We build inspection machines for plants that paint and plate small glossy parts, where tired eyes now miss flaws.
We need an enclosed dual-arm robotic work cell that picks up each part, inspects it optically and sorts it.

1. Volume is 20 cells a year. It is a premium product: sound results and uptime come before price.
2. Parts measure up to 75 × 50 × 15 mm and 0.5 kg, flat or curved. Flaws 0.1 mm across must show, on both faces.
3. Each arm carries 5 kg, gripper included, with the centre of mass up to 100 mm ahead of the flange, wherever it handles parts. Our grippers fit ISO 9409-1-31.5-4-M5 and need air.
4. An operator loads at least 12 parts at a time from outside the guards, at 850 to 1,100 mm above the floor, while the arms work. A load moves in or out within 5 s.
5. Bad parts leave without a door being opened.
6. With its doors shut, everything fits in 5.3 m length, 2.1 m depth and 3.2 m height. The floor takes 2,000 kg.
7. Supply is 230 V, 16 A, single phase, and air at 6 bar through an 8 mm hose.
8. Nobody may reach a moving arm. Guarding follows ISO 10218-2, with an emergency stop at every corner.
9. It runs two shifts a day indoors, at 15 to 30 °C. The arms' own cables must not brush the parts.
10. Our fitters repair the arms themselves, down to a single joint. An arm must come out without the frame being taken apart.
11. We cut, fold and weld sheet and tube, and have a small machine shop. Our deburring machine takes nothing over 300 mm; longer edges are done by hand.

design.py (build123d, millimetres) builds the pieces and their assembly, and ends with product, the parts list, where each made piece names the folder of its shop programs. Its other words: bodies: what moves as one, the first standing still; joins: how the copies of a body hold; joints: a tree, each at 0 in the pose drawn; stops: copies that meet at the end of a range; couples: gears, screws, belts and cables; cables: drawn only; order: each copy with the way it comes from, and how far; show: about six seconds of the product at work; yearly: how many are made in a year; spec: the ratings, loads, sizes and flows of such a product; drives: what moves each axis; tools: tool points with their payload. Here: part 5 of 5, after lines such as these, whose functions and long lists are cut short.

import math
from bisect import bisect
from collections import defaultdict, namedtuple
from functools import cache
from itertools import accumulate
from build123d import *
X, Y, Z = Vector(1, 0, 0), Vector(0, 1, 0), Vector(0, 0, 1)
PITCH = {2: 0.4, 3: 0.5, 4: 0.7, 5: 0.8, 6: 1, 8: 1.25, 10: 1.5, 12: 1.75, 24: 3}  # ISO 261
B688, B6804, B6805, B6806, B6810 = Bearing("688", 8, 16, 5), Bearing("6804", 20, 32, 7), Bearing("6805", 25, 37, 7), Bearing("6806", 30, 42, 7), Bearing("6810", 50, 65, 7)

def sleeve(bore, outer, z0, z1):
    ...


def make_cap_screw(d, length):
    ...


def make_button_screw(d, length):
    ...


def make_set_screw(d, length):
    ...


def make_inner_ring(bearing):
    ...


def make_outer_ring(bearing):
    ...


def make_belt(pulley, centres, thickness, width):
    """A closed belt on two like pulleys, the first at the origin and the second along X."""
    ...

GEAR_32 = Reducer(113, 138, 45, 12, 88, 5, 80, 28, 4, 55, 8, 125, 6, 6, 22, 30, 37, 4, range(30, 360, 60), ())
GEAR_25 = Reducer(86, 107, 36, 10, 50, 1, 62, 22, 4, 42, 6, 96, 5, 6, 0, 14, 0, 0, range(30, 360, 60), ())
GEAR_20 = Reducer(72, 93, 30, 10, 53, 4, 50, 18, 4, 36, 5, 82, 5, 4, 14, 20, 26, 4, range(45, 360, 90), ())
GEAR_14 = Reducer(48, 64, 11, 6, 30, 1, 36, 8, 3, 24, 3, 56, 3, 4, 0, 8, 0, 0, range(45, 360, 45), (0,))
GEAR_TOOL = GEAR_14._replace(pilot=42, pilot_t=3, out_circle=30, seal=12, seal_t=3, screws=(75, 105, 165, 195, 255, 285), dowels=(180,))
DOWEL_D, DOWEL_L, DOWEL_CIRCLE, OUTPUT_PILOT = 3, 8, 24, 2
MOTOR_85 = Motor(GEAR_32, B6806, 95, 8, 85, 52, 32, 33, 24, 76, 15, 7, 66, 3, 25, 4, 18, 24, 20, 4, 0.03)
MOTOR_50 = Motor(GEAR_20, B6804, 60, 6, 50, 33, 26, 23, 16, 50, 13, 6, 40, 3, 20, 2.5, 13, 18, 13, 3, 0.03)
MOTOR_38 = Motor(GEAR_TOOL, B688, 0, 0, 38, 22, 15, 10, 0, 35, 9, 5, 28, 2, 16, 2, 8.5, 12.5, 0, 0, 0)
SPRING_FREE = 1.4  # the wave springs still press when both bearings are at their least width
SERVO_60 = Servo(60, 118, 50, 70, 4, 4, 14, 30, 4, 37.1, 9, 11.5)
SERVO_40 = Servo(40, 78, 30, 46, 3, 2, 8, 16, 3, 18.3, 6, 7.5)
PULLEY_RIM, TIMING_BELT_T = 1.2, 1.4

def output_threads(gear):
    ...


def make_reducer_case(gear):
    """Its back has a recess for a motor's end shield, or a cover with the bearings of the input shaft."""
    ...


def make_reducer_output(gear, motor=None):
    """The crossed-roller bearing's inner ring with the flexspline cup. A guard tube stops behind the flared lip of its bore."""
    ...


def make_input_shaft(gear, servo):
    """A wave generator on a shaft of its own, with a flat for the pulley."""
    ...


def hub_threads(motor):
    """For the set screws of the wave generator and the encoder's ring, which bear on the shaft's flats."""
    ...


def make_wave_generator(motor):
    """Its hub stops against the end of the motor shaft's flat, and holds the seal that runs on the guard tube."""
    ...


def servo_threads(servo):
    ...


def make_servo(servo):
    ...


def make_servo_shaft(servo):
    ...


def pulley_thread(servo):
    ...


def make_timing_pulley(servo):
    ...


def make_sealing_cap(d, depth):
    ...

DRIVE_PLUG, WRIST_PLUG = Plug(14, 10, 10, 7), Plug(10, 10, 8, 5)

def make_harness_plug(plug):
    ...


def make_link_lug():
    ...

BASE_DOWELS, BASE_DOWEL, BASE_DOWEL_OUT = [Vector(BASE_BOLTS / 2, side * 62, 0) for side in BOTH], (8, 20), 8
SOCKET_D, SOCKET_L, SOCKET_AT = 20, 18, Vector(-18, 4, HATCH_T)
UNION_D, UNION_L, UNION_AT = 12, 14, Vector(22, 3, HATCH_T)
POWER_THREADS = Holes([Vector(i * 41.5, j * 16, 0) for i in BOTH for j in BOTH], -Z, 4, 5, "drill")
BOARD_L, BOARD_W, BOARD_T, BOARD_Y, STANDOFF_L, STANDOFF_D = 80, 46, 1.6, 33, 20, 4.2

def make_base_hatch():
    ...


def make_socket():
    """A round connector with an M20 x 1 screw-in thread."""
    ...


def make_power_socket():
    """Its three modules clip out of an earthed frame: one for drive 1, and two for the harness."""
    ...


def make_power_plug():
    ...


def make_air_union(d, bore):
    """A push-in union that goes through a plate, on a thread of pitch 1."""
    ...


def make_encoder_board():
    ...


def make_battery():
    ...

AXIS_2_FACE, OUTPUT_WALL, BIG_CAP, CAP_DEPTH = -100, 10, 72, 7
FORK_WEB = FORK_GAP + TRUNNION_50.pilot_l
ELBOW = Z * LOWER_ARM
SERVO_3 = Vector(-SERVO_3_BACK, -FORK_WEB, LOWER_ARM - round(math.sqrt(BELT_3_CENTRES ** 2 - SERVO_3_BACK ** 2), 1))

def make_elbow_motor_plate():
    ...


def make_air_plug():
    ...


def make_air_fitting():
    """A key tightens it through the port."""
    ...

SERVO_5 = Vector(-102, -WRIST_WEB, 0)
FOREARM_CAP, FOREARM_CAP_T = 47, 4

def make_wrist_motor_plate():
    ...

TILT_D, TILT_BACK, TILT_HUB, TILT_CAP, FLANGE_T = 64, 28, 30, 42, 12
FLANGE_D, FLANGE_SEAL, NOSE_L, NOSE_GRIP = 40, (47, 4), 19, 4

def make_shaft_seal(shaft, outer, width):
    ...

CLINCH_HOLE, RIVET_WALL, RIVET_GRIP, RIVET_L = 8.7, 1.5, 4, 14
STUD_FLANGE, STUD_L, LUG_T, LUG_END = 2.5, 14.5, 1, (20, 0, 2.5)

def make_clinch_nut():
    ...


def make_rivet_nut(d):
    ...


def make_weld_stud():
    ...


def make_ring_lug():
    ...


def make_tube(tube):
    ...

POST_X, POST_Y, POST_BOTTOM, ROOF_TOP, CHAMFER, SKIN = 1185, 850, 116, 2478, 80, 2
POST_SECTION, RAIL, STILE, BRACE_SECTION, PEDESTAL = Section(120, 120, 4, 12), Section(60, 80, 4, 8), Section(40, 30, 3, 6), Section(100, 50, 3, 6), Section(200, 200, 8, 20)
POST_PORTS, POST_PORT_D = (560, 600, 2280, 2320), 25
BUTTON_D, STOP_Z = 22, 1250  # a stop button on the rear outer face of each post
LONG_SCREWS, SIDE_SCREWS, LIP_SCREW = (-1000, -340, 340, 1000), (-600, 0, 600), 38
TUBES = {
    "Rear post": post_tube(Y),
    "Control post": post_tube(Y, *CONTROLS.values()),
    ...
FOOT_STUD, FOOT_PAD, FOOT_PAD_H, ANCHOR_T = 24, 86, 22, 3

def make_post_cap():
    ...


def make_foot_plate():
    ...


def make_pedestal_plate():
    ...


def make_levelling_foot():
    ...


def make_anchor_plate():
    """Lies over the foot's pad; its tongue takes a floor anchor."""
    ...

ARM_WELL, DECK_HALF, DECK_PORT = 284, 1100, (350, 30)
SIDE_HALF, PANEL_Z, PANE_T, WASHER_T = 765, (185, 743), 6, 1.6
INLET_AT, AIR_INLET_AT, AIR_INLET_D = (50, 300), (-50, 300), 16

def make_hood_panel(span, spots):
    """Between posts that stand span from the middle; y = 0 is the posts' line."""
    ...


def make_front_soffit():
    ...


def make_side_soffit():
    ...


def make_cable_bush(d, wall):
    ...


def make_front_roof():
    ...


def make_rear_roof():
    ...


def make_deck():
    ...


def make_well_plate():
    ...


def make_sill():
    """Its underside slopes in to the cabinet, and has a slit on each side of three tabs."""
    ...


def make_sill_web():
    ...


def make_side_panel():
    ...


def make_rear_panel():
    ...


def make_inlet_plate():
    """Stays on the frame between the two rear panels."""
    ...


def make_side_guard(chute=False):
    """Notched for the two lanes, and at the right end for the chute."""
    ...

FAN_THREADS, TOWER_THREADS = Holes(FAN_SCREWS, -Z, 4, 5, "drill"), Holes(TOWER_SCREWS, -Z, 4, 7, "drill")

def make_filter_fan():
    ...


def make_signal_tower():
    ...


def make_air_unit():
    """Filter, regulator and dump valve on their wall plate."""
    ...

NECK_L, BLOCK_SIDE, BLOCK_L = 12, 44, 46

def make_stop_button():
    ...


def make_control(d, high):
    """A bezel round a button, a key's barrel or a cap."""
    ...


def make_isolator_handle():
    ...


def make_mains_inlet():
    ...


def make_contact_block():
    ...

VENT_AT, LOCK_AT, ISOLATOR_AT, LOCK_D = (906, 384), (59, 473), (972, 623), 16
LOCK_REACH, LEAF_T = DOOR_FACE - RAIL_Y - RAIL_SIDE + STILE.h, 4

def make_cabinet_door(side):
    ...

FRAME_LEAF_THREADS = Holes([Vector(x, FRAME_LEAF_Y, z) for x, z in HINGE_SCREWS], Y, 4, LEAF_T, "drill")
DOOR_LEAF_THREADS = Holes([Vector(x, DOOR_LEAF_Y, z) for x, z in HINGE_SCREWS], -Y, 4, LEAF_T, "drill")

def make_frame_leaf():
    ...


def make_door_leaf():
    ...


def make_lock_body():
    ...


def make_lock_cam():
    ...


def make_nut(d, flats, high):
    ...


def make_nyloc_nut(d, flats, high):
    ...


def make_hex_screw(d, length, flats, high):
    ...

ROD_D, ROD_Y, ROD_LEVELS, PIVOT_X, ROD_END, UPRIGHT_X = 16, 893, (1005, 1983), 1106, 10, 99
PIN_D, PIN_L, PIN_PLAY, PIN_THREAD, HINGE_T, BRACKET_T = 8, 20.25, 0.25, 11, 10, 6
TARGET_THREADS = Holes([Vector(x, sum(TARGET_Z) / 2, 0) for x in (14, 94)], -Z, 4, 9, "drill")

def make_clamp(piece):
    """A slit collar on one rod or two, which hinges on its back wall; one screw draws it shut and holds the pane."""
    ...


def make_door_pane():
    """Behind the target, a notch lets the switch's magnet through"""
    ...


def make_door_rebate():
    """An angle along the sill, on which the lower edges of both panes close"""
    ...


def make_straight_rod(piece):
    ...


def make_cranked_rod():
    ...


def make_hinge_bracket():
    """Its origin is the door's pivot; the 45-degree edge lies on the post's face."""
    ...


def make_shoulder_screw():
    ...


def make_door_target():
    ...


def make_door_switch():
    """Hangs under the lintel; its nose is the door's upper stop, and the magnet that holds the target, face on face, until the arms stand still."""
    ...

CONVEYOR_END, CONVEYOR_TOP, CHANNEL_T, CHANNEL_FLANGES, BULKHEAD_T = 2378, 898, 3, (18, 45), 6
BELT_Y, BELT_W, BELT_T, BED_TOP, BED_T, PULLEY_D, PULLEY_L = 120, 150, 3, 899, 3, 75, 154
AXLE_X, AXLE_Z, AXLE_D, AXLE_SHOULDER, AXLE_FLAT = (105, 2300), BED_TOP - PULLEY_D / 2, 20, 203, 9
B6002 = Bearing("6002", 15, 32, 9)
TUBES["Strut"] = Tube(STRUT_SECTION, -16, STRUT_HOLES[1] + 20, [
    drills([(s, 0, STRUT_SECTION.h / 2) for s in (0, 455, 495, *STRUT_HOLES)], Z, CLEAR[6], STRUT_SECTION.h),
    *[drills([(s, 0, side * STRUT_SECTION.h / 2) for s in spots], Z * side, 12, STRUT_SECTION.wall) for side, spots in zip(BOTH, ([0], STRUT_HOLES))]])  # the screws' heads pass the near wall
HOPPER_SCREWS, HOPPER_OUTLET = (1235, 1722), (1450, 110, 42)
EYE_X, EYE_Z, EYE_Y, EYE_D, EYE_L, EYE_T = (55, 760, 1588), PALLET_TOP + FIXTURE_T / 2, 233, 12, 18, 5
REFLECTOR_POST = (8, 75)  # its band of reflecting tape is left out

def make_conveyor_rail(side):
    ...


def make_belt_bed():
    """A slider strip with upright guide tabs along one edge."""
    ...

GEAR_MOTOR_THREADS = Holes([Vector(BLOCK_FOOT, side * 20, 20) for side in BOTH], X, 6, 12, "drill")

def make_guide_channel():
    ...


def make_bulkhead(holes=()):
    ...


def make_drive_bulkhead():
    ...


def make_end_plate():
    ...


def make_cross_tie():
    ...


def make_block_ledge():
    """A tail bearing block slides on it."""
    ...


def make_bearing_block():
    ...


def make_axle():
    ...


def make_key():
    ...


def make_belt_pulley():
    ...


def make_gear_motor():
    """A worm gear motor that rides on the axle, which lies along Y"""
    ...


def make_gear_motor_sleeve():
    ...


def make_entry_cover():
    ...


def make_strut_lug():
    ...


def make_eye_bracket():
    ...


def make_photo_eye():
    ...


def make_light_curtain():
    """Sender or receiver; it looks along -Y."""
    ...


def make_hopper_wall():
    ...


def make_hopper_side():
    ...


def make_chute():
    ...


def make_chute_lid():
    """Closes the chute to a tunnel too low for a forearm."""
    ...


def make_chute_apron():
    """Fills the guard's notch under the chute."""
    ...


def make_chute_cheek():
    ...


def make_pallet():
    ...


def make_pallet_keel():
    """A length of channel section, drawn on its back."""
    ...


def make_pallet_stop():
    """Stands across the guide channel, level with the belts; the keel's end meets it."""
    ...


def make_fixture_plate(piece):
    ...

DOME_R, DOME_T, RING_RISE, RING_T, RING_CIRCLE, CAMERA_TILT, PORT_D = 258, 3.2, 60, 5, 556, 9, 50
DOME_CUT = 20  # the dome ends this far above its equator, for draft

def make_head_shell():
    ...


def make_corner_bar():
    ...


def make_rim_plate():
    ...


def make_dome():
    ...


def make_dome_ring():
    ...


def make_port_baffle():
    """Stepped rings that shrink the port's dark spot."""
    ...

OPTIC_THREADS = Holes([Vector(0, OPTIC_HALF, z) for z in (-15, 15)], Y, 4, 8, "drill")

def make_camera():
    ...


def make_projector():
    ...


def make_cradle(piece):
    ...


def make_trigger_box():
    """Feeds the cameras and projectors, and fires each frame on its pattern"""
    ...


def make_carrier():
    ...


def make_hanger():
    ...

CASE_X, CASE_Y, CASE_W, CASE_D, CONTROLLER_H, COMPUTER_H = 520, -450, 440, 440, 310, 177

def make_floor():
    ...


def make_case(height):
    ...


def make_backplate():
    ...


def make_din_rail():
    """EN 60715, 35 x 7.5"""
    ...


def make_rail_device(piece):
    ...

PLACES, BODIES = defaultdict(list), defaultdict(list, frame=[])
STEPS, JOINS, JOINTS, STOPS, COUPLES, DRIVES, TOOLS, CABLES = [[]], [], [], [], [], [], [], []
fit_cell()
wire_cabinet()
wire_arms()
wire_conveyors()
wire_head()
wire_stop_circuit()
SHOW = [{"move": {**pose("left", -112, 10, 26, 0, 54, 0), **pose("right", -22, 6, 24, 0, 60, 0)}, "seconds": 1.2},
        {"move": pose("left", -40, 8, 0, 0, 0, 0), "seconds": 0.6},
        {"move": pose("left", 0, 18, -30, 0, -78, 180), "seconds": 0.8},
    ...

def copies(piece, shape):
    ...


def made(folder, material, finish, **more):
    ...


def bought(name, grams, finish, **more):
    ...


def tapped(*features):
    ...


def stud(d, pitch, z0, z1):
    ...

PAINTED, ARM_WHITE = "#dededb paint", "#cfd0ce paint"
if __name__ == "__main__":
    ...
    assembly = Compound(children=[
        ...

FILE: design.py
        *copies("Shaft seal 30", make_shaft_seal(GEAR_32.shaft, GEAR_32.seal, GEAR_32.seal_t)),  # Shaft seal 30
        *copies("Shaft seal 20", make_shaft_seal(GEAR_20.shaft, GEAR_20.seal, GEAR_20.seal_t)),  # Shaft seal 20
        *copies("Shaft seal 22", make_shaft_seal(GEAR_32.hollow, GEAR_32.shaft, MOTOR_85.guard_seal_t)),  # Shaft seal 22
        *copies("Shaft seal 14", make_shaft_seal(GEAR_20.hollow, GEAR_20.shaft, MOTOR_50.guard_seal_t)),  # Shaft seal 14
        *copies("Shaft seal 8", make_shaft_seal(GEAR_TOOL.shaft, GEAR_TOOL.seal, GEAR_TOOL.seal_t)),  # Shaft seal 8
        *copies("Shaft seal 40", make_shaft_seal(FLANGE_D, *FLANGE_SEAL)),  # Shaft seal 40
        *copies("Reducer 32 case", make_reducer_case(GEAR_32)),  # Reducer 32 case
        *copies("Reducer 32 flexspline", make_reducer_output(GEAR_32, MOTOR_85)),  # Reducer 32 flexspline
        *copies("Reducer 32 wave generator", make_wave_generator(MOTOR_85)),  # Reducer 32 wave generator
        *copies("Reducer 25 case", make_reducer_case(GEAR_25)),  # Reducer 25 case
        *copies("Reducer 25 flexspline", make_reducer_output(GEAR_25)),  # Reducer 25 flexspline
        *copies("Reducer 25 wave generator", make_input_shaft(GEAR_25, SERVO_60)),  # Reducer 25 wave generator
        *copies("Reducer 20 case", make_reducer_case(GEAR_20)),  # Reducer 20 case
        *copies("Reducer 20 flexspline", make_reducer_output(GEAR_20, MOTOR_50)),  # Reducer 20 flexspline
        *copies("Reducer 20 wave generator", make_wave_generator(MOTOR_50)),  # Reducer 20 wave generator
        *copies("Reducer 14 case", make_reducer_case(GEAR_14)),  # Reducer 14 case
        *copies("Reducer 14 flexspline", make_reducer_output(GEAR_14)),  # Reducer 14 flexspline
        *copies("Reducer 14 wave generator", make_input_shaft(GEAR_14, SERVO_40)),  # Reducer 14 wave generator
        *copies("Reducer 14T case", make_reducer_case(GEAR_TOOL)),  # Reducer 14T case
        *copies("Reducer 14T flexspline", make_reducer_output(GEAR_TOOL, MOTOR_38)),  # Reducer 14T flexspline
        *copies("Reducer 14T wave generator", make_wave_generator(MOTOR_38)),  # Reducer 14T wave generator
        *copies("Servo 60", make_servo(SERVO_60)),  # Servo 60
        *copies("Servo 60 rotor", make_servo_shaft(SERVO_60)),  # Servo 60 rotor
        *copies("Timing pulley 60", make_timing_pulley(SERVO_60)),  # Timing pulley 60
        *copies("Timing belt 60", make_belt(SERVO_60.pulley, (SERVO_3 - ELBOW + Y * FORK_WEB).length, TIMING_BELT_T, SERVO_60.belt)),  # Timing belt 60
        *copies("Servo 40", make_servo(SERVO_40)),  # Servo 40
        *copies("Servo 40 rotor", make_servo_shaft(SERVO_40)),  # Servo 40 rotor
        *copies("Timing pulley 40", make_timing_pulley(SERVO_40)),  # Timing pulley 40
        *copies("Timing belt 40", make_belt(SERVO_40.pulley, -SERVO_5.X, TIMING_BELT_T, SERVO_40.belt)),  # Timing belt 40
        *copies("Sealing cap 72", make_sealing_cap(BIG_CAP, CAP_DEPTH)),  # Sealing cap 72
        *copies("Sealing cap 47", make_sealing_cap(FOREARM_CAP, FOREARM_CAP_T)),  # Sealing cap 47
        *copies("Sealing cap 42", make_sealing_cap(TILT_CAP, CAP_DEPTH)),  # Sealing cap 42
        *copies("Harness plug", make_harness_plug(DRIVE_PLUG)),  # Harness plug
        *copies("Wrist plug", make_harness_plug(WRIST_PLUG)),  # Wrist plug
        *copies("Power socket", make_power_socket()),  # Power socket
        *copies("Power plug", make_power_plug()),  # Power plug
        *copies("Link earth lug", make_link_lug()),  # Link earth lug
        *copies("Round socket", make_socket()),  # Round socket
        *copies("Air plug", make_air_plug()),  # Air plug
        *copies("Air fitting", make_air_fitting()),  # Air fitting
        *copies("Air union", make_air_union(UNION_D, 2.5)),  # Air union
        *copies("Set screw M3x4", make_set_screw(3, 4)),  # Set screw M3x4
        *copies("Set screw M4x6", make_set_screw(4, 6)),  # Set screw M4x6
        *copies("Battery", make_battery()),  # Battery
        *copies("Dowel 6x16", sleeve(0, 6, 0, 16)),  # Dowel 6x16
        *copies("Dowel 3x8", sleeve(0, DOWEL_D, 0, DOWEL_L)),  # Dowel 3x8
        *copies("Dowel 8x20", sleeve(0, BASE_DOWEL[0], 0, BASE_DOWEL[1])),  # Dowel 8x20
        *copies("Standoff M3x20", sleeve(3, STANDOFF_D, 0, STANDOFF_L)),  # Standoff M3x20
        *copies("Elbow motor plate", make_elbow_motor_plate()),  # Elbow motor plate
        *copies("Wrist motor plate", make_wrist_motor_plate()),  # Wrist motor plate
        *copies("Base hatch", make_base_hatch()),  # Base hatch
        *copies("Encoder board", make_encoder_board()),  # Encoder board
        *copies("Inner ring 688", make_inner_ring(B688)),  # Inner ring 688
        *copies("Outer ring 688", make_outer_ring(B688)),  # Outer ring 688
        *copies("Inner ring 6804", make_inner_ring(B6804)),  # Inner ring 6804
        *copies("Outer ring 6804", make_outer_ring(B6804)),  # Outer ring 6804
        *copies("Inner ring 6805", make_inner_ring(B6805)),  # Inner ring 6805
        *copies("Outer ring 6805", make_outer_ring(B6805)),  # Outer ring 6805
        *copies("Inner ring 6806", make_inner_ring(B6806)),  # Inner ring 6806
        *copies("Outer ring 6806", make_outer_ring(B6806)),  # Outer ring 6806
        *copies("Inner ring 6810", make_inner_ring(B6810)),  # Inner ring 6810
        *copies("Outer ring 6810", make_outer_ring(B6810)),  # Outer ring 6810
        *copies("Left front post", make_tube(TUBES["Left front post"])),  # Left front post
        *copies("Right front post", make_tube(TUBES["Right front post"])),  # Right front post
        *copies("Rear post", make_tube(TUBES["Rear post"])),  # Rear post
        *copies("Control post", make_tube(TUBES["Control post"])),  # Control post
        *copies("Front rail", make_tube(TUBES["Front rail"])),  # Front rail
        *copies("Rear rail", make_tube(TUBES["Rear rail"])),  # Rear rail
        *copies("Waist rail", make_tube(TUBES["Waist rail"])),  # Waist rail
        *copies("Lintel", make_tube(TUBES["Lintel"])),  # Lintel
        *copies("Top rail", make_tube(TUBES["Top rail"])),  # Top rail
        *copies("Bottom side rail", make_tube(TUBES["Bottom side rail"])),  # Bottom side rail
        *copies("Waist side rail", make_tube(TUBES["Waist side rail"])),  # Waist side rail
        *copies("Side lintel", make_tube(TUBES["Side lintel"])),  # Side lintel
        *copies("Top side rail", make_tube(TUBES["Top side rail"])),  # Top side rail
        *copies("Deck beam", make_tube(TUBES["Deck beam"])),  # Deck beam
        *copies("Deck bearer", make_tube(TUBES["Deck bearer"])),  # Deck bearer
        *copies("Roof beam", make_tube(TUBES["Roof beam"])),  # Roof beam
        *copies("Floor beam", make_tube(TUBES["Floor beam"])),  # Floor beam
        *copies("Floor tie", make_tube(TUBES["Floor tie"])),  # Floor tie
        *copies("Mullion", make_tube(TUBES["Mullion"])),  # Mullion
        *copies("Hinge stile", make_tube(TUBES["Hinge stile"])),  # Hinge stile
        *copies("Left brace", make_tube(TUBES["Left brace"])),  # Left brace
        *copies("Right brace", make_tube(TUBES["Right brace"])),  # Right brace
        *copies("Left pedestal", make_tube(TUBES["Left pedestal"])),  # Left pedestal
        *copies("Right pedestal", make_tube(TUBES["Right pedestal"])),  # Right pedestal
        *copies("Strut", make_tube(TUBES["Strut"])),  # Strut
        *copies("Post cap", make_post_cap()),  # Post cap
        *copies("Foot plate", make_foot_plate()),  # Foot plate
        *copies("Pedestal plate", make_pedestal_plate()),  # Pedestal plate
        *copies("Floor", make_floor()),  # Floor
        *copies("Strut lug", make_strut_lug()),  # Strut lug
        *copies("Hinge bracket", make_hinge_bracket()),  # Hinge bracket
        *copies("Anchor plate", make_anchor_plate()),  # Anchor plate
        *copies("Front roof", make_front_roof()),  # Front roof
        *copies("Rear roof", make_rear_roof()),  # Rear roof
        *copies("Well plate", make_well_plate()),  # Well plate
        *copies("Entry cover", make_entry_cover()),  # Entry cover
        *copies("Deck", make_deck()),  # Deck
        *copies("Chute cheek", make_chute_cheek()),  # Chute cheek
        *copies("Hopper wall", make_hopper_wall()),  # Hopper wall
        *copies("Hopper side", make_hopper_side()),  # Hopper side
        *copies("Side panel", make_side_panel()),  # Side panel
        *copies("Rear panel", make_rear_panel()),  # Rear panel
        *copies("Inlet plate", make_inlet_plate()),  # Inlet plate
        *copies("Hood front", make_hood_panel(POST_X, LONG_SCREWS)),  # Hood front
        *copies("Hood side", make_hood_panel(POST_Y, SIDE_SCREWS)),  # Hood side
        *copies("Front soffit", make_front_soffit()),  # Front soffit
        *copies("Side soffit", make_side_soffit()),  # Side soffit
        *copies("Sill", make_sill()),  # Sill
        *copies("Sill web", make_sill_web()),  # Sill web
        *copies("Door rebate", make_door_rebate()),  # Door rebate
        *copies("Reject chute", make_chute()),  # Reject chute
        *copies("Chute lid", make_chute_lid()),  # Chute lid
        *copies("Chute apron", make_chute_apron()),  # Chute apron
        *copies("Left cabinet door", make_cabinet_door(-1)),  # Left cabinet door
        *copies("Left conveyor rail", make_conveyor_rail(1)),  # Left conveyor rail
        *copies("Right cabinet door", make_cabinet_door(1)),  # Right cabinet door
        *copies("Right conveyor rail", make_conveyor_rail(-1)),  # Right conveyor rail
        *copies("Belt bed", make_belt_bed()),  # Belt bed
        *copies("Guide channel", make_guide_channel()),  # Guide channel
        *copies("Cross tie", make_cross_tie()),  # Cross tie
        *copies("Eye bracket", make_eye_bracket()),  # Eye bracket
        *copies("Bulkhead", make_bulkhead()),  # Bulkhead
        *copies("Drive bulkhead", make_drive_bulkhead()),  # Drive bulkhead
        *copies("End plate", make_end_plate()),  # End plate
        *copies("Block ledge", make_block_ledge()),  # Block ledge
        *copies("Pallet stop", make_pallet_stop()),  # Pallet stop
        *copies("Pallet", make_pallet()),  # Pallet
        *copies("Pallet keel", make_pallet_keel()),  # Pallet keel
        *copies("Long fixture plate", make_fixture_plate("Long fixture plate")),  # Long fixture plate
        *copies("Short fixture plate", make_fixture_plate("Short fixture plate")),  # Short fixture plate
        *copies("Camera bracket", make_cradle("Camera bracket")),  # Camera bracket
        *copies("Projector cradle", make_cradle("Projector cradle")),  # Projector cradle
        *copies("Carrier", make_carrier()),  # Carrier
        *copies("Rim plate", make_rim_plate()),  # Rim plate
        *copies("Dome ring", make_dome_ring()),  # Dome ring
        *copies("Backplate", make_backplate()),  # Backplate
        *copies("Reflector post", sleeve(0, REFLECTOR_POST[0], 0, REFLECTOR_POST[1])),  # Reflector post
        *copies("Hopper outlet", sleeve(HOPPER_OUTLET[1] - 2 * SKIN, HOPPER_OUTLET[1], 0, HOPPER_OUTLET[2])),  # Hopper outlet
        *copies("Lower rod", make_straight_rod("Lower rod")),  # Lower rod
        *copies("Upper rod", make_straight_rod("Upper rod")),  # Upper rod
        *copies("Cranked rod", make_cranked_rod()),  # Cranked rod
        *copies("Rod clamp", make_clamp("Rod clamp")),  # Rod clamp
        *copies("Corner clamp", make_clamp("Corner clamp")),  # Corner clamp
        *copies("Crank clamp", make_clamp("Crank clamp")),  # Crank clamp
        *copies("Door pane", make_door_pane()),  # Door pane
        *copies("Side guard", make_side_guard()),  # Side guard
        *copies("Chute guard", make_side_guard(chute=True)),  # Chute guard
        *copies("Head shell", make_head_shell()),  # Head shell
        *copies("Dome", make_dome()),  # Dome
        *copies("Port baffle", make_port_baffle()),  # Port baffle
        *copies("Corner bar", make_corner_bar()),  # Corner bar
        *copies("Hanger", make_hanger()),  # Hanger
        *copies("Bearing block", make_bearing_block()),  # Bearing block
        *copies("Axle", make_axle()),  # Axle
        *copies("Belt pulley", make_belt_pulley()),  # Belt pulley
        *copies("Levelling foot", make_levelling_foot()),  # Levelling foot
        *copies("Jam nut M24", make_nut(FOOT_STUD, 36, 12)),  # Jam nut M24
        *copies("Filter fan", make_filter_fan()),  # Filter fan
        *copies("Signal tower", make_signal_tower()),  # Signal tower
        *copies("Air service unit", make_air_unit()),  # Air service unit
        *copies("Stop button", make_stop_button()),  # Stop button
        *copies("Reset button", make_control(22, 12)),  # Reset button
        *copies("Start button", make_control(22, 12)),  # Start button
        *copies("Mode switch", make_control(18, 20)),  # Mode switch
        *copies("Pendant socket", make_control(24, 24)),  # Pendant socket
        *copies("Air inlet", make_air_union(AIR_INLET_D, 6)),  # Air inlet
        *copies("Rivet nut M6", make_rivet_nut(6)),  # Rivet nut M6
        *copies("Rivet nut M8", make_rivet_nut(8)),  # Rivet nut M8
        *copies("Clinch nut M6", make_clinch_nut()),  # Clinch nut M6
        *copies("Nyloc nut M5", make_nyloc_nut(5, 8, 4.7)),  # Nyloc nut M5
        *copies("Nyloc nut M6", make_nyloc_nut(6, 10, 5.2)),  # Nyloc nut M6
        *copies("Spacer", sleeve(5.3, 10, 0, RING_RISE - DOME_CUT)),  # Spacer
        *copies("Weld stud", make_weld_stud()),  # Weld stud
        *copies("Earth lug", make_ring_lug()),  # Earth lug
        *copies("Cord eye", make_ring_lug()),  # Cord eye
        *copies("Isolator handle", make_isolator_handle()),  # Isolator handle
        *copies("Isolator block", make_contact_block()),  # Isolator block
        *copies("Mains inlet", make_mains_inlet()),  # Mains inlet
        *copies("Inlet terminal block", make_contact_block()),  # Inlet terminal block
        *copies("Hinge frame leaf", make_frame_leaf()),  # Hinge frame leaf
        *copies("Hinge door leaf", make_door_leaf()),  # Hinge door leaf
        *copies("Lock body", make_lock_body()),  # Lock body
        *copies("Lock cam", make_lock_cam()),  # Lock cam
        *copies("Lock nut", make_nut(LOCK_D, 22, 4)),  # Lock nut
        *copies("Shoulder screw", make_shoulder_screw()),  # Shoulder screw
        *copies("Hinge spacer", sleeve(PIN_D + 0.2, 14, 0, PIN_L - ROD_D - PIN_PLAY)),  # Hinge spacer
        *copies("Switch target", make_door_target()),  # Switch target
        *copies("Door switch", make_door_switch()),  # Door switch
        *copies("Inner ring 6002", make_inner_ring(B6002)),  # Inner ring 6002
        *copies("Outer ring 6002", make_outer_ring(B6002)),  # Outer ring 6002
        *copies("Gear motor", make_gear_motor()),  # Gear motor
        *copies("Gear motor sleeve", make_gear_motor_sleeve()),  # Gear motor sleeve
        *copies("Key", make_key()),  # Key
        *copies("Set screw M8x20", make_set_screw(8, 20)),  # Set screw M8x20
        *copies("Nut M6", make_nut(6, 10, 5.2)),  # Nut M6
        *copies("Hex screw M6x45", make_hex_screw(6, 45, 10, 4)),  # Hex screw M6x45
        *copies("Washer M6", sleeve(6.4, 18, 0, WASHER_T)),  # Washer M6
        *copies("Cable bush 25", make_cable_bush(POST_PORT_D, POST_SECTION.wall)),  # Cable bush 25
        *copies("Cable bush 30", make_cable_bush(DECK_PORT[1], SKIN)),  # Cable bush 30
        *copies("Conveyor belt", make_belt(PULLEY_D, AXLE_X[1] - AXLE_X[0], BELT_T, BELT_W)),  # Conveyor belt
        *copies("Photo-eye", make_photo_eye()),  # Photo-eye
        *copies("Light curtain", make_light_curtain()),  # Light curtain
        *copies("Arm controller", make_case(CONTROLLER_H)),  # Arm controller
        *copies("Image computer", make_case(COMPUTER_H)),  # Image computer
        *copies("DIN rail", make_din_rail()),  # DIN rail
        *copies("Terminal block", make_rail_device("Terminal block")),  # Terminal block
        *copies("Breaker block", make_rail_device("Breaker block")),  # Breaker block
        *copies("Contactor", make_rail_device("Contactor")),  # Contactor
        *copies("Power supply", make_rail_device("Power supply")),  # Power supply
        *copies("Optics supply", make_rail_device("Optics supply")),  # Optics supply
        *copies("Fuse block", make_rail_device("Fuse block")),  # Fuse block
        *copies("Belt driver", make_rail_device("Belt driver")),  # Belt driver
        *copies("Safety controller", make_rail_device("Safety controller")),  # Safety controller
        *copies("Logic controller", make_rail_device("Logic controller")),  # Logic controller
        *copies("Network switch", make_rail_device("Network switch")),  # Network switch
        *copies("Camera", make_camera()),  # Camera
        *copies("Projector", make_projector()),  # Projector
        *copies("Trigger box", make_trigger_box()),  # Trigger box
        *copies("Button screw M4x6", make_button_screw(4, 6)),  # Button screw M4x6
        *copies("Button screw M4x8", make_button_screw(4, 8)),  # Button screw M4x8
        *copies("Button screw M4x14", make_button_screw(4, 14)),  # Button screw M4x14
        *copies("Button screw M5x10", make_button_screw(5, 10)),  # Button screw M5x10
        *copies("Button screw M5x12", make_button_screw(5, 12)),  # Button screw M5x12
        *copies("Button screw M5x20", make_button_screw(5, 20)),  # Button screw M5x20
        *copies("Button screw M5x25", make_button_screw(5, 25)),  # Button screw M5x25
        *copies("Button screw M6x8", make_button_screw(6, 8)),  # Button screw M6x8
        *copies("Button screw M6x10", make_button_screw(6, 10)),  # Button screw M6x10
        *copies("Button screw M6x12", make_button_screw(6, 12)),  # Button screw M6x12
        *copies("Button screw M6x16", make_button_screw(6, 16)),  # Button screw M6x16
        *copies("Button screw M6x20", make_button_screw(6, 20)),  # Button screw M6x20
        *copies("Button screw M6x40", make_button_screw(6, 40)),  # Button screw M6x40
        *copies("Button screw M8x20", make_button_screw(8, 20)),  # Button screw M8x20
        *copies("Screw M2x16", make_cap_screw(2, 16)),  # Screw M2x16
        *copies("Screw M3x6", make_cap_screw(3, 6)),  # Screw M3x6
        *copies("Screw M3x8", make_cap_screw(3, 8)),  # Screw M3x8
        *copies("Screw M3x10", make_cap_screw(3, 10)),  # Screw M3x10
        *copies("Screw M3x12", make_cap_screw(3, 12)),  # Screw M3x12
        *copies("Screw M3x16", make_cap_screw(3, 16)),  # Screw M3x16
        *copies("Screw M3x20", make_cap_screw(3, 20)),  # Screw M3x20
        *copies("Screw M3x25", make_cap_screw(3, 25)),  # Screw M3x25
        *copies("Screw M4x10", make_cap_screw(4, 10)),  # Screw M4x10
        *copies("Screw M4x12", make_cap_screw(4, 12)),  # Screw M4x12
        *copies("Screw M4x16", make_cap_screw(4, 16)),  # Screw M4x16
        *copies("Screw M4x30", make_cap_screw(4, 30)),  # Screw M4x30
        *copies("Screw M4x35", make_cap_screw(4, 35)),  # Screw M4x35
        *copies("Screw M5x12", make_cap_screw(5, 12)),  # Screw M5x12
        *copies("Screw M5x16", make_cap_screw(5, 16)),  # Screw M5x16
        *copies("Screw M5x18", make_cap_screw(5, 18)),  # Screw M5x18
        *copies("Screw M5x25", make_cap_screw(5, 25)),  # Screw M5x25
        *copies("Screw M5x50", make_cap_screw(5, 50)),  # Screw M5x50
        *copies("Screw M6x16", make_cap_screw(6, 16)),  # Screw M6x16
        *copies("Screw M6x20", make_cap_screw(6, 20)),  # Screw M6x20
        *copies("Screw M6x30", make_cap_screw(6, 30)),  # Screw M6x30
        *copies("Screw M8x20", make_cap_screw(8, 20)),  # Screw M8x20
        *copies("Screw M8x25", make_cap_screw(8, 25)),  # Screw M8x25
        *copies("Screw M10x25", make_cap_screw(10, 25)),  # Screw M10x25
        *copies("Screw M10x30", make_cap_screw(10, 30)),  # Screw M10x30
        *copies("Screw M12x35", make_cap_screw(12, 35)),  # Screw M12x35
    ])

product = {
    "name": "Dual-arm optical inspection cell",
    "yearly": 20,
    "pieces": {
        "Base": made("base", "cast iron", ARM_WHITE),
        "Swing housing": made("swing_housing", "aluminium A356", ARM_WHITE),
        "Side support": made("side_support", "aluminium A356", ARM_WHITE),
        "Swing cover": made("swing_cover", "aluminium A356", ARM_WHITE),
        "Lower arm": made("lower_arm", "aluminium A356", ARM_WHITE),
        "Cable cover": made("cable_cover", "aluminium A356", ARM_WHITE),
        "Belt cover": made("belt_cover", "aluminium A356", ARM_WHITE),
        "Elbow housing": made("elbow_housing", "aluminium A356", ARM_WHITE),
        "Forearm": made("forearm", "aluminium A356", ARM_WHITE),
        "Housing lid": made("housing_lid", "aluminium A356", ARM_WHITE),
        "Wrist cover": made("wrist_cover", "aluminium A356", ARM_WHITE),
        "Tilt housing": made("tilt_housing", "aluminium 6061-T6", ARM_WHITE),
        "Nose ring": made("nose_ring", "aluminium 6061-T6", ARM_WHITE),
        "Tool flange": made("tool_flange", "steel C45", "zinc steel"),
        "Trunnion 50": made("trunnion_50", "steel C45", "blackened steel"),
        "Trunnion 25": made("trunnion_25", "steel C45", "blackened steel"),
        "Motor housing 85": made("motor_housing_85", "aluminium 6061-T6", "aluminium"),
        "Motor housing 50": made("motor_housing_50", "aluminium 6061-T6", "aluminium"),
        "Rotor shaft 85": made("rotor_shaft_85", "steel C45", "blackened steel"),
        "End shield 85": made("end_shield_85", "aluminium 6061-T6", "aluminium"),
        "Wave spring 42": bought(f"wave washer for a ball bearing of 42 mm, free height {SPRING_FREE}", 1, "blackened steel", material="spring steel", flexible=True),
        "Stator 85": bought("frameless AC servo motor 85 mm, 750 W 2.4 Nm", 620, "copper"),
        "Rotor 85": bought("frameless AC servo motor 85 mm, 750 W 2.4 Nm", 230, "steel"),
        "Brake 85": bought("spring-applied brake 24 V, 3 Nm", 520, "blackened steel"),
        "Brake disc 85": bought("spring-applied brake 24 V, 3 Nm", 60, "steel"),
        "Encoder 85": bought("hollow-shaft absolute encoder 5 V, bore 30, multi-turn with a battery input of 30 uA", 70, "green plastic"),
        "Encoder ring 85": bought("hollow-shaft absolute encoder 5 V, bore 30, multi-turn with a battery input of 30 uA", 20, "steel", threads=tapped(hub_threads(MOTOR_85)[1])),
        "Guard tube 22": made("guard_tube_22", "stainless steel 304", "stainless steel"),
        "End bush 22": bought("push-on end bush for a cable tube of 22 mm", 1, "black rubber", material="TPU"),
        "Rotor shaft 50": made("rotor_shaft_50", "steel C45", "blackened steel"),
        "End shield 50": made("end_shield_50", "aluminium 6061-T6", "aluminium"),
        "Wave spring 32": bought(f"wave washer for a ball bearing of 32 mm, free height {SPRING_FREE}", 0.6, "blackened steel", material="spring steel", flexible=True),
        "Stator 50": bought("frameless AC servo motor 50 mm, 200 W 0.64 Nm", 190, "copper"),
        "Rotor 50": bought("frameless AC servo motor 50 mm, 200 W 0.64 Nm", 60, "steel"),
        "Brake 50": bought("spring-applied brake 24 V, 0.8 Nm", 170, "blackened steel"),
        "Brake disc 50": bought("spring-applied brake 24 V, 0.8 Nm", 20, "steel"),
        "Encoder 50": bought("hollow-shaft absolute encoder 5 V, bore 20, multi-turn with a battery input of 30 uA", 30, "green plastic"),
        "Encoder ring 50": bought("hollow-shaft absolute encoder 5 V, bore 20, multi-turn with a battery input of 30 uA", 10, "steel", threads=tapped(hub_threads(MOTOR_50)[1])),
        "Guard tube 14": made("guard_tube_14", "stainless steel 304", "stainless steel"),
        "End bush 14": bought("push-on end bush for a cable tube of 14 mm", 0.5, "black rubber", material="TPU"),
        "Rotor shaft 38": made("rotor_shaft_38", "steel C45", "blackened steel"),
        "End shield 38": made("end_shield_38", "aluminium 6061-T6", "aluminium"),
        "Wave spring 16": bought(f"wave washer for a ball bearing of 16 mm, free height {SPRING_FREE}", 0.2, "blackened steel", material="spring steel", flexible=True),
        "Stator 38": bought("frameless AC servo motor 38 mm, 80 W 0.1 Nm", 45, "copper"),
        "Rotor 38": bought("frameless AC servo motor 38 mm, 80 W 0.1 Nm", 14, "steel"),
        "Brake 38": bought("spring-applied brake 24 V, 0.15 Nm", 55, "blackened steel"),
        "Brake disc 38": bought("spring-applied brake 24 V, 0.15 Nm", 6, "steel"),
        "Encoder 38": bought("hollow-shaft absolute encoder 5 V, bore 8, multi-turn with a battery input of 30 uA", 10, "green plastic"),
        "Encoder ring 38": bought("hollow-shaft absolute encoder 5 V, bore 8, multi-turn with a battery input of 30 uA", 4, "steel", threads=tapped(hub_threads(MOTOR_38)[1])),
        "Shaft seal 30": bought("radial lip seal 30 x 37 x 4", 2.4, "black rubber", material="rubber NBR"),
        "Shaft seal 20": bought("radial lip seal 20 x 26 x 4", 1.7, "black rubber", material="rubber NBR"),
        "Shaft seal 22": bought("radial lip seal 22 x 30 x 4", 2.2, "black rubber", material="rubber NBR"),
        "Shaft seal 14": bought("radial lip seal 14 x 20 x 3", 1.2, "black rubber", material="rubber NBR"),
        "Shaft seal 8": bought("radial lip seal 8 x 12 x 3", 0.7, "black rubber", material="rubber NBR"),
        "Shaft seal 40": bought("radial lip seal 40 x 47 x 4", 3, "black rubber", material="rubber NBR"),
        "Reducer 32 case": bought("strain wave reducer with crossed-roller bearing, size 32, 100:1, hollow", 2100, "blackened steel"),
        "Reducer 32 flexspline": bought("strain wave reducer with crossed-roller bearing, size 32, 100:1, hollow", 1000, "steel", threads=tapped(output_threads(GEAR_32))),
        "Reducer 32 wave generator": bought("strain wave reducer with crossed-roller bearing, size 32, 100:1, hollow", 400, "steel", threads=tapped(hub_threads(MOTOR_85)[0])),
        "Reducer 25 case": bought("strain wave reducer with crossed-roller bearing, size 25, 100:1, with input shaft", 950, "blackened steel"),
        "Reducer 25 flexspline": bought("strain wave reducer with crossed-roller bearing, size 25, 100:1, with input shaft", 480, "steel", threads=tapped(output_threads(GEAR_25))),
        "Reducer 25 wave generator": bought("strain wave reducer with crossed-roller bearing, size 25, 100:1, with input shaft", 250, "steel"),
        "Reducer 20 case": bought("strain wave reducer with crossed-roller bearing, size 20, 50:1, hollow", 620, "blackened steel"),
        "Reducer 20 flexspline": bought("strain wave reducer with crossed-roller bearing, size 20, 50:1, hollow", 260, "steel", threads=tapped(output_threads(GEAR_20))),
        "Reducer 20 wave generator": bought("strain wave reducer with crossed-roller bearing, size 20, 50:1, hollow", 130, "steel", threads=tapped(hub_threads(MOTOR_50)[0])),
        "Reducer 14 case": bought("strain wave reducer with crossed-roller bearing, size 14, 80:1, with input shaft", 190, "blackened steel"),
        "Reducer 14 flexspline": bought("strain wave reducer with crossed-roller bearing, size 14, 80:1, with input shaft", 80, "steel", threads=tapped(output_threads(GEAR_14))),
        "Reducer 14 wave generator": bought("strain wave reducer with crossed-roller bearing, size 14, 80:1, with input shaft", 55, "steel"),
        "Reducer 14T case": bought("strain wave reducer with crossed-roller bearing, size 14, 80:1, for a motor shaft", 195, "blackened steel"),
        "Reducer 14T flexspline": bought("strain wave reducer with crossed-roller bearing, size 14, 80:1, for a motor shaft", 80, "steel", threads=tapped(output_threads(GEAR_TOOL))),
        "Reducer 14T wave generator": bought("strain wave reducer with crossed-roller bearing, size 14, 80:1, for a motor shaft", 45, "steel", threads=tapped(hub_threads(MOTOR_38)[0])),
        "Servo 60": bought("AC servo motor 60 mm, 400 W 1.27 Nm, with 24 V brake and multi-turn absolute encoder", 1430, "black paint", threads=tapped(servo_threads(SERVO_60))),
        "Servo 60 rotor": bought("AC servo motor 60 mm, 400 W 1.27 Nm, with 24 V brake and multi-turn absolute encoder", 270, "steel"),
        "Timing pulley 60": bought("HTD 5M timing pulley, 24 teeth, 9 wide, bore 14", 28, "aluminium", threads=tapped(pulley_thread(SERVO_60))),
        "Timing belt 60": bought("timing belt HTD 490-5M-9", 17, "black rubber", material="rubber CR"),
        "Servo 40": bought("AC servo motor 40 mm, 50 W 0.16 Nm, short shaft, with 24 V brake and multi-turn absolute encoder", 420, "black paint", threads=tapped(servo_threads(SERVO_40))),
        "Servo 40 rotor": bought("AC servo motor 40 mm, 50 W 0.16 Nm, short shaft, with 24 V brake and multi-turn absolute encoder", 80, "steel"),
        "Timing pulley 40": bought("HTD 3M timing pulley, 20 teeth, 6 wide, bore 8", 10, "aluminium", threads=tapped(pulley_thread(SERVO_40))),
        "Timing belt 40": bought("timing belt HTD 264-3M-6", 5, "black rubber", material="rubber CR"),
        "Sealing cap 72": bought("rubber-covered sealing cap 72", 18, "#cfd0ce plastic", material="rubber NBR"),
        "Sealing cap 47": bought("rubber-covered sealing cap 47", 11, "#cfd0ce plastic", material="rubber NBR"),
        "Sealing cap 42": bought("rubber-covered sealing cap 42", 10, "#cfd0ce plastic", material="rubber NBR"),
        "Harness plug": bought("keyed drive connector on an earthed foot: a plug of 6 poles, 600 V 13 A, and a signal plug of 6 poles", 16, "white plastic"),
        "Wrist plug": bought("keyed drive connector on an earthed foot: a plug of 6 poles, 600 V 5 A, and a signal plug of 6 poles", 10, "white plastic"),
        "Power socket": bought("rectangular modular connector 10 B with hood, 36 poles and earth, 400 V 16 A", 190, "grey paint", threads=tapped(POWER_THREADS)),
        "Power plug": bought("rectangular modular connector 10 B with hood, 36 poles and earth, 400 V 16 A", 240, "grey paint"),
        "Link earth lug": bought("crimped ring terminal M3, angled, for an earth wire of 0.5 to 1.5 mm2", 0.6, "zinc steel"),
        "Round socket": bought("keyed round signal connector M20 x 1, 8 poles, 60 V 2 A", 35, "nickel", threads=[stud(SOCKET_D, 1, 0, -8)]),
        "Air plug": bought("air port plug M5", 8, "nickel", threads=[stud(5, PITCH[5], 0, -5)]),
        "Air fitting": bought("push-in air fitting M5 for 4 mm tube, with sealing ring", 3, "nickel", threads=[stud(5, PITCH[5], 0, -3)]),
        "Air union": bought("push-in bulkhead union M12 x 1, 6 mm to 4 mm tube", 16, "nickel", threads=[stud(UNION_D, 1, 0, -UNION_L)]),
        "Set screw M3x4": {"bought": "ISO4026 M3x4"},
        "Set screw M4x6": {"bought": "ISO4026 M4x6"},
        "Battery": bought("lithium back-up battery pack 3.6 V, 2 x ER10450 primary cells, fused, on a hook-and-loop pad", 40, "blue plastic"),
        "Dowel 6x16": {"bought": "ISO2338 6x16"},
        "Dowel 3x8": {"bought": "ISO2338 3x8"},
        "Dowel 8x20": {"bought": "ISO2338 8x20"},
        "Standoff M3x20": {"bought": "STANDOFF M3x20"},
        "Elbow motor plate": made("elbow_motor_plate", "mild steel S235", "zinc steel"),
        "Wrist motor plate": made("wrist_motor_plate", "mild steel S235", "zinc steel"),
        "Base hatch": made("base_hatch", "aluminium 5052-H32", ARM_WHITE),
        "Encoder board": made("encoder_board", "FR4", "green plastic"),
        "Inner ring 688": {"bought": "BEARING 688"},
        "Outer ring 688": {"bought": "BEARING 688"},
        "Inner ring 6804": {"bought": "BEARING 6804"},
        "Outer ring 6804": {"bought": "BEARING 6804"},
        "Inner ring 6805": {"bought": "BEARING 6805"},
        "Outer ring 6805": {"bought": "BEARING 6805"},
        "Inner ring 6806": bought("shielded thin-section ball bearing 61806-2Z, 30 x 42 x 7", 10, "steel"),
        "Outer ring 6806": bought("shielded thin-section ball bearing 61806-2Z, 30 x 42 x 7", 16, "steel"),
        "Inner ring 6810": bought("sealed thin-section ball bearing 61810-2RS, 50 x 65 x 7", 20, "steel"),
        "Outer ring 6810": bought("sealed thin-section ball bearing 61810-2RS, 50 x 65 x 7", 32, "steel"),
        "Left front post": made("left_front_post", "mild steel S235", PAINTED),
        "Right front post": made("right_front_post", "mild steel S235", PAINTED),
        "Rear post": made("rear_post", "mild steel S235", PAINTED),
        "Control post": made("control_post", "mild steel S235", PAINTED),
        "Front rail": made("front_rail", "mild steel S235", PAINTED),
        "Rear rail": made("rear_rail", "mild steel S235", PAINTED),
        "Waist rail": made("waist_rail", "mild steel S235", PAINTED),

        "Lintel": made("lintel", "mild steel S235", PAINTED),
        "Top rail": made("top_rail", "mild steel S235", PAINTED),
        "Bottom side rail": made("bottom_side_rail", "mild steel S235", PAINTED),
        "Waist side rail": made("waist_side_rail", "mild steel S235", PAINTED),
        "Side lintel": made("side_lintel", "mild steel S235", PAINTED),
        "Top side rail": made("top_side_rail", "mild steel S235", PAINTED),
        "Deck beam": made("deck_beam", "mild steel S235", PAINTED),
        "Deck bearer": made("deck_bearer", "mild steel S235", PAINTED),
        "Roof beam": made("roof_beam", "mild steel S235", PAINTED),
        "Floor beam": made("floor_beam", "mild steel S235", PAINTED),
        "Floor tie": made("floor_tie", "mild steel S235", PAINTED),
        "Mullion": made("mullion", "mild steel S235", PAINTED),
        "Hinge stile": made("hinge_stile", "mild steel S235", PAINTED),
        "Left brace": made("left_brace", "mild steel S235", PAINTED),
        "Right brace": made("right_brace", "mild steel S235", PAINTED),
        "Left pedestal": made("left_pedestal", "mild steel S235", PAINTED),
        "Right pedestal": made("right_pedestal", "mild steel S235", PAINTED),
        "Strut": made("strut", "mild steel S235", PAINTED),
        "Post cap": made("post_cap", "mild steel S235", PAINTED),
        "Foot plate": made("foot_plate", "mild steel S235", PAINTED),
        "Pedestal plate": made("pedestal_plate", "mild steel S235", PAINTED),
        "Floor": made("floor", "steel DC01", PAINTED),
        "Strut lug": made("strut_lug", "mild steel S235", PAINTED),
        "Hinge bracket": made("hinge_bracket", "structural steel S355", PAINTED),
        "Anchor plate": made("anchor_plate", "steel DC01", "#4a4a4a paint"),
        "Front roof": made("front_roof", "steel DC01", PAINTED),
        "Rear roof": made("rear_roof", "steel DC01", PAINTED),
        "Well plate": made("well_plate", "steel DC01", PAINTED),
        "Entry cover": made("entry_cover", "steel DC01", PAINTED),
        "Deck": made("deck", "steel DC01", PAINTED),
        "Chute cheek": made("chute_cheek", "structural steel S355", PAINTED),
        "Hopper wall": made("hopper_wall", "steel DC01", PAINTED),
        "Hopper side": made("hopper_side", "steel DC01", PAINTED),
        "Side panel": made("side_panel", "steel DC01", PAINTED),
        "Rear panel": made("rear_panel", "steel DC01", PAINTED),
        "Inlet plate": made("inlet_plate", "steel DC01", PAINTED),
        "Hood front": made("hood_front", "steel DC01", PAINTED),
        "Hood side": made("hood_side", "steel DC01", PAINTED),
        "Front soffit": made("front_soffit", "steel DC01", PAINTED),
        "Side soffit": made("side_soffit", "steel DC01", PAINTED),
        "Sill": made("sill", "steel DC01", PAINTED),
        "Sill web": made("sill_web", "steel DC01", PAINTED),
        "Door rebate": made("door_rebate", "steel DC01", PAINTED),
        "Reject chute": made("reject_chute", "steel DC01", PAINTED),
        "Chute lid": made("chute_lid", "steel DC01", PAINTED),
        "Chute apron": made("chute_apron", "steel DC01", PAINTED),
        "Left cabinet door": made("left_cabinet_door", "steel DC01", PAINTED),
        "Left conveyor rail": made("left_conveyor_rail", "steel DC01", PAINTED),
        "Right cabinet door": made("right_cabinet_door", "steel DC01", PAINTED),
        "Right conveyor rail": made("right_conveyor_rail", "steel DC01", PAINTED),
        "Belt bed": made("belt_bed", "steel DC01", PAINTED),
        "Guide channel": made("guide_channel", "steel DC01", PAINTED),
        "Cross tie": made("cross_tie", "steel DC01", PAINTED),
        "Eye bracket": made("eye_bracket", "structural steel S355", PAINTED),
        "Bulkhead": made("bulkhead", "mild steel S235", PAINTED),
        "Drive bulkhead": made("drive_bulkhead", "mild steel S235", PAINTED),
        "End plate": made("end_plate", "mild steel S235", PAINTED),
        "Block ledge": made("block_ledge", "mild steel S235", PAINTED),
        "Pallet stop": made("pallet_stop", "mild steel S235", PAINTED),
        "Pallet": made("pallet", "aluminium 5052-H32", "#c4c5c4 paint"),
        "Pallet keel": made("pallet_keel", "aluminium 6063-T6", "aluminium"),
        "Long fixture plate": made("long_fixture_plate", "aluminium 5052-H32", "#949597 paint"),
        "Short fixture plate": made("short_fixture_plate", "aluminium 5052-H32", "#949597 paint"),
        "Camera bracket": made("camera_bracket", "steel DC01", "black paint"),
        "Projector cradle": made("projector_cradle", "steel DC01", "black paint"),
        "Carrier": made("carrier", "aluminium 5052-H32", "black paint"),
        "Rim plate": made("rim_plate", "aluminium 5052-H32", "black paint"),
        "Dome ring": made("dome_ring", "aluminium 5052-H32", "black paint"),
        "Backplate": made("backplate", "galvanised steel DX51D", "zinc steel"),
        "Reflector post": made("reflector_post", "structural steel S355", PAINTED),
        "Hopper outlet": made("hopper_outlet", "mild steel S235", PAINTED),
        "Lower rod": made("lower_rod", "aluminium 7075-T6", "#f2f2f0 paint"),
        "Upper rod": made("upper_rod", "aluminium 7075-T6", "#f2f2f0 paint"),
        "Cranked rod": made("cranked_rod", "aluminium 6061-T4", "#f2f2f0 paint"),
        "Rod clamp": made("rod_clamp", "aluminium 6061-T6", "black paint"),
        "Corner clamp": made("corner_clamp", "aluminium 6061-T6", "black paint"),
        "Crank clamp": made("crank_clamp", "aluminium 6061-T6", "black paint"),
        "Door pane": made("door_pane", "PC", "clear"),
        "Side guard": made("side_guard", "PC", "clear"),
        "Chute guard": made("chute_guard", "PC", "clear"),
        "Head shell": made("head_shell", "ABS", "#3478c8 plastic"),
        "Dome": made("dome", "acrylic", "white plastic"),
        "Port baffle": made("port_baffle", "aluminium 6061-T6", "black paint"),
        "Corner bar": made("corner_bar", "aluminium 6061-T6", "black paint"),
        "Hanger": made("hanger", "aluminium 6061-T6", "aluminium"),
        "Bearing block": made("bearing_block", "aluminium 6061-T6", "aluminium"),
        "Axle": made("axle", "steel C45", "blackened steel"),
        "Belt pulley": made("belt_pulley", "aluminium 6061-T6", "aluminium"),
        "Levelling foot": bought("levelling foot M24 x 140, pad 86, 20 kN", 850, "blackened steel", threads=[stud(FOOT_STUD, PITCH[FOOT_STUD], FOOT_PAD_H, 160)]),
        "Jam nut M24": {"bought": "ISO4035 M24"},
        "Filter fan": bought("filter fan 150 x 150, 24 V 5 W, with brass inserts", 380, "#58595a plastic", threads=tapped(FAN_THREADS)),
        "Signal tower": bought("LED signal tower 24 V 6 W with smoked lens and metal foot", 520, "black plastic", threads=tapped(TOWER_THREADS)),
        "Air service unit": bought("air service unit with 24 V dump valve", 1300, "#3c3d40 paint"),
        "Stop button": bought("one-piece emergency stop button M22 x 1 with lead, two normally closed contacts, 24 V 2 A", 70, "red plastic", threads=[stud(BUTTON_D, 1, 0, -NECK_L)]),
        "Reset button": bought("one-piece lit push button M22 x 1 with lead, one normally open contact, 24 V 2 A", 45, "blue plastic", threads=[stud(BUTTON_D, 1, 0, -NECK_L)]),
        "Start button": bought("one-piece push button M22 x 1 with lead, one normally open contact, 24 V 2 A", 45, "green plastic", threads=[stud(BUTTON_D, 1, 0, -NECK_L)]),
        "Mode switch": bought("one-piece key switch M22 x 1 with lead, automatic or teach, two channels, 24 V 2 A", 70, "black plastic", threads=[stud(BUTTON_D, 1, 0, -NECK_L)]),
        "Pendant socket": bought("teach pendant socket M22 x 1 with lead and bridging cap, 24 V 2 A", 60, "nickel", threads=[stud(BUTTON_D, 1, 0, -NECK_L)]),
        "Air inlet": bought("push-in bulkhead union M16 x 1 for 8 mm tube", 30, "nickel", threads=[stud(AIR_INLET_D, 1, 0, -UNION_L)]),
        "Rivet nut M6": bought("knurled blind rivet nut M6, flush head, grip 3 to 5", 4, "zinc steel", threads=[{**stud(6, PITCH[6], -RIVET_GRIP, -RIVET_L), "male": False}]),
        "Rivet nut M8": bought("knurled blind rivet nut M8, flush head, grip 3 to 5", 6, "zinc steel", threads=[{**stud(8, PITCH[8], -RIVET_GRIP, -RIVET_L), "male": False}]),
        "Clinch nut M6": {"bought": "CLINCH M6"},
        "Nyloc nut M5": {"bought": "ISO7040 M5"},
        "Nyloc nut M6": {"bought": "ISO7040 M6"},
        "Spacer": bought("spacer sleeve 5.3 x 10 x 40", 6, "aluminium"),
        "Weld stud": bought("weld screw DIN 34817 M6 x 12", 5, "copper", material="mild steel S235", threads=[stud(6, PITCH[6], STUD_FLANGE, STUD_L)]),
        "Earth lug": bought("crimped ring terminal M6 for an earth wire of 2.5 mm2", 2, "zinc steel"),
        "Cord eye": bought("swaged steel eye 6.4 for a rope of 2 mm, 2 kN", 3, "zinc steel"),
        "Isolator handle": bought("main isolator switch, two poles, 230 V 25 A", 45, "#77787a plastic", threads=[stud(BUTTON_D, 1, 0, -NECK_L)]),
        "Isolator block": bought("main isolator switch, two poles, 230 V 25 A", 90, "grey plastic", threads=[{**stud(BUTTON_D, 1, 0, -NECK_L), "male": False}]),
        "Mains inlet": bought("mains inlet 230 V 16 A with earth", 45, "blue plastic", threads=[stud(BUTTON_D, 1, 0, -NECK_L)]),
        "Inlet terminal block": bought("mains inlet 230 V 16 A with earth", 90, "grey plastic", threads=[{**stud(BUTTON_D, 1, 0, -NECK_L), "male": False}]),
        "Hinge frame leaf": bought("concealed cabinet hinge 40, 90 degrees", 40, "zinc steel", threads=tapped(FRAME_LEAF_THREADS)),
        "Hinge door leaf": bought("concealed cabinet hinge 40, 90 degrees", 25, "zinc steel", threads=tapped(DOOR_LEAF_THREADS)),
        "Lock body": bought("cam lock M16 x 1 with friction detent, grip set from 45 to 60", 55, "black paint", threads=[stud(LOCK_D, 1, 0, 0.1 - LOCK_REACH)]),
        "Lock cam": bought("cam lock M16 x 1 with friction detent, grip set from 45 to 60", 40, "blackened steel"),
        "Lock nut": bought("panel nut M16 x 1", 6, "zinc steel", threads=[{**stud(LOCK_D, 1, 0, 4), "male": False}]),
        "Shoulder screw": bought("shoulder screw ISO 7379, 8 x 20, M6", 14, "steel", threads=[stud(6, 1, -PIN_L, -PIN_L - PIN_THREAD)]),
        "Hinge spacer": bought("nylon spacer 8.2 x 14 x 4", 0.5, "white plastic", material="PA6"),
        "Switch target": bought("coded armature for a locking safety switch", 55, "black plastic", threads=tapped(TARGET_THREADS)),
        "Door switch": bought("coded safety switch 24 V, two channels, with monitored electromagnetic guard locking, 250 N", 120, "black plastic"),
        "Inner ring 6002": {"bought": "BEARING 6002"},
        "Outer ring 6002": {"bought": "BEARING 6002"},
        "Gear motor": bought("worm gear motor 24 V 65 W, 70 rpm, hollow shaft 20", 2100, "grey paint", threads=tapped(GEAR_MOTOR_THREADS)),
        "Gear motor sleeve": bought("worm gear motor 24 V 65 W, 70 rpm, hollow shaft 20", 230, "steel"),
        "Key": bought("parallel key DIN 6885 A 6 x 6 x 40", 11, "steel"),
        "Set screw M8x20": {"bought": "ISO4026 M8x20"},
        "Nut M6": {"bought": "ISO4032 M6"},
        "Hex screw M6x45": {"bought": "ISO4017 M6x45"},
        "Washer M6": bought("wide washer 6.4 x 18 x 1.6", 3, "zinc steel"),
        "Cable bush 25": bought("snap-in cable bush 25", 2, "black plastic", material="PA6"),
        "Cable bush 30": bought("snap-in cable bush 30", 2, "black plastic", material="PA6"),
        "Conveyor belt": bought("polyurethane conveyor belt 150 x 3, spliced on the frame", 2400, "#24502f rubber", material="TPU"),
        "Photo-eye": bought("retro-reflective laser photoelectric sensor M12 x 1, spot 2 mm, 24 V", 12, "black plastic", threads=[stud(EYE_D, 1, 0, -EYE_L)]),
        "Light curtain": bought("safety light curtain, sender or receiver, 14 mm resolution, 24 V", 60, "yellow plastic"),
        "Arm controller": bought("six-axis robot controller 230 V 900 W with drivers and brake outputs", 28500, "grey paint"),
        "Image computer": bought("industrial computer 4U, 230 V 650 W", 16000, "dark grey paint"),
        "DIN rail": bought("top-hat rail EN 60715 35 x 7.5 x 900", 330, "zinc steel"),
        "Terminal block": bought("terminal block 230 V 24 A with fourteen earth terminals, with rail clip", 130, "grey plastic"),
        "Breaker block": bought("circuit breakers 230 V, 3 x 10 A, two poles, with residual-current trip, with rail clip", 620, "white plastic"),
        "Contactor": bought("contactor 230 V 20 A, four poles, coil 24 V, with rail clip", 330, "grey plastic"),
        "Power supply": bought("power supply 230 V to 24 V 20 A, with rail clip", 1300, "aluminium"),
        "Optics supply": bought("power supply 230 V to 12 V 10 A, with rail clip", 600, "aluminium"),
        "Fuse block": bought("fuse terminals 24 V, 1 x 16 A, 1 x 4 A and 7 x 2 A, with rail clip", 110, "grey plastic"),
        "Belt driver": bought("DC motor driver 24 V 10 A with current limit, with rail clip", 150, "green plastic"),
        "Safety controller": bought("safety controller 24 V, two channels, with rail clip", 400, "yellow plastic"),
        "Logic controller": bought("logic controller 24 V, with rail clip", 420, "grey plastic"),
        "Network switch": bought("network switch 24 V, 8 ports, with rail clip", 300, "grey plastic"),
        "Camera": bought("machine-vision camera 12 MP with C-mount lens, 12 V 4 W", 420, "black paint", threads=tapped(OPTIC_THREADS)),
        "Projector": bought("LED pattern projector 12 V 30 W", 700, "black plastic", threads=tapped(OPTIC_THREADS)),
        "Trigger box": bought("camera and projector trigger controller 12 V 10 A, with five fused outputs", 280, "black paint"),
        "Button screw M4x6": {"bought": "ISO7380 M4x6"},
        "Button screw M4x8": {"bought": "ISO7380 M4x8"},
        "Button screw M4x14": {"bought": "ISO7380 M4x14"},
        "Button screw M5x10": {"bought": "ISO7380 M5x10"},
        "Button screw M5x12": {"bought": "ISO7380 M5x12"},
        "Button screw M5x20": {"bought": "ISO7380 M5x20"},
        "Button screw M5x25": {"bought": "ISO7380 M5x25"},
        "Button screw M6x8": {"bought": "ISO7380 M6x8"},
        "Button screw M6x10": {"bought": "ISO7380 M6x10"},
        "Button screw M6x12": {"bought": "ISO7380 M6x12"},
        "Button screw M6x16": {"bought": "ISO7380 M6x16"},
        "Button screw M6x20": {"bought": "ISO7380 M6x20"},
        "Button screw M6x40": {"bought": "ISO7380 M6x40"},
        "Button screw M8x20": {"bought": "ISO7380 M8x20"},
        "Screw M2x16": {"bought": "ISO4762 M2x16"},
        "Screw M3x6": {"bought": "ISO4762 M3x6"},
        "Screw M3x8": {"bought": "ISO4762 M3x8"},
        "Screw M3x10": {"bought": "ISO4762 M3x10"},
        "Screw M3x12": {"bought": "ISO4762 M3x12"},
        "Screw M3x16": {"bought": "ISO4762 M3x16"},
        "Screw M3x20": {"bought": "ISO4762 M3x20"},
        "Screw M3x25": {"bought": "ISO4762 M3x25"},
        "Screw M4x10": {"bought": "ISO4762 M4x10"},
        "Screw M4x12": {"bought": "ISO4762 M4x12"},
        "Screw M4x16": {"bought": "ISO4762 M4x16"},
        "Screw M4x30": {"bought": "ISO4762 M4x30"},
        "Screw M4x35": {"bought": "ISO4762 M4x35"},
        "Screw M5x12": {"bought": "ISO4762 M5x12"},
        "Screw M5x16": {"bought": "ISO4762 M5x16"},
        "Screw M5x18": {"bought": "ISO4762 M5x18"},
        "Screw M5x25": {"bought": "ISO4762 M5x25"},
        "Screw M5x50": {"bought": "ISO4762 M5x50"},
        "Screw M6x16": {"bought": "ISO4762 M6x16"},
        "Screw M6x20": {"bought": "ISO4762 M6x20"},
        "Screw M6x30": {"bought": "ISO4762 M6x30"},
        "Screw M8x20": {"bought": "ISO4762 M8x20"},
        "Screw M8x25": {"bought": "ISO4762 M8x25"},
        "Screw M10x25": {"bought": "ISO4762 M10x25"},
        "Screw M10x30": {"bought": "ISO4762 M10x30"},
        "Screw M12x35": {"bought": "ISO4762 M12x35"},
    },
    "bodies": BODIES,
    "joins": JOINS,
    "joints": JOINTS,
    "stops": STOPS,
    "couples": COUPLES,
    "drives": DRIVES,
    "tools": TOOLS,
    # Supply rails
    #   230 V, 16 A: mains inlet > terminal block > isolator > breakers > computer (3 A), 24 V and 12 V supplies (2.9 A), and through two contactors in series the arm controllers (4 A each, over a cycle).
    #   Earth: mains inlet > earth terminals > a green-yellow wire and a stud each for the frame, both cabinet doors and the four panels; cases by their power cables.
    #     In each arm: power socket > base, and by the harness > a lug on the side support, the drive sockets' feet on lower arm, elbow housing and forearm, and a lug in the tilt housing.
    #   24 V, 20 A, through the fuse block: on 4 A the safety controller with door locks, curtains, contactor coils and air valve (2.2 A),
    #     the arm controllers' logic, network switch and three fans; on 16 A, through the other two poles of both contactors, the four belt drivers (3.6 A each).
    #   12 V, 10 A: optics supply > up the control post > trigger box > a fused power and trigger lead to each camera (0.35 A) and projector (2.5 A).
    #   325 V link and 24 V brake rail: made in each arm controller, which has six drivers of 12 A peak, each with a brake output. Its logic makes the encoders' 5 V, which stays on through a stop.
    #   3.6 V, 0.2 mA: the battery in each base > a line of its own in the encoder bus > the six turn counters, for about a year with the mains off.
    # Loads
    #   Arm motors and brakes 1 to 6: arm controller > power cable > power socket > harness > the drive's own socket > orange and black leads (one orange lead on axes 3 and 5).
    #   Arm encoders 1 to 6: green leads > encoder bus > encoder board > round socket > signal cable > arm controller.
    #   Gear motors: one belt driver each, by an orange cable through the deck: logic controller, three cables through each deck port.
    #   Cameras and projectors: data from the computer, up the rear left post; the logic controller starts the trigger box when an arm stands still. Tower: logic controller, up the front right post.
    #   Four stop buttons, four door locks and four light curtains: two channels each, in yellow, to the safety controller, which drops both contactors and the dump valve; the brakes close by their springs.
    #     It frees the doors when the arms stand, mutes a curtain only while its pallet is out and that arm is fenced off the lane, and closes the contactors again only on the reset button.
    #   Reset and start buttons, mode key and the pendant's enabling switch: safety controller, down the control post; a blue link passes their state to the logic controller.
    # Air, 6 bar: inlet plate > 8 mm hose up the front right post > service unit and dump valve > a 6 mm hose to each base > 4 mm tube > one plugged port on the elbow housing;
    "cables": CABLES,
    "order": STEPS[0],
    "show": SHOW,
    "spec": {"size": [2 * CONVEYOR_END, None, 2840], "volts": 230, "watts": 3000,
             "grams": 1610000},
}
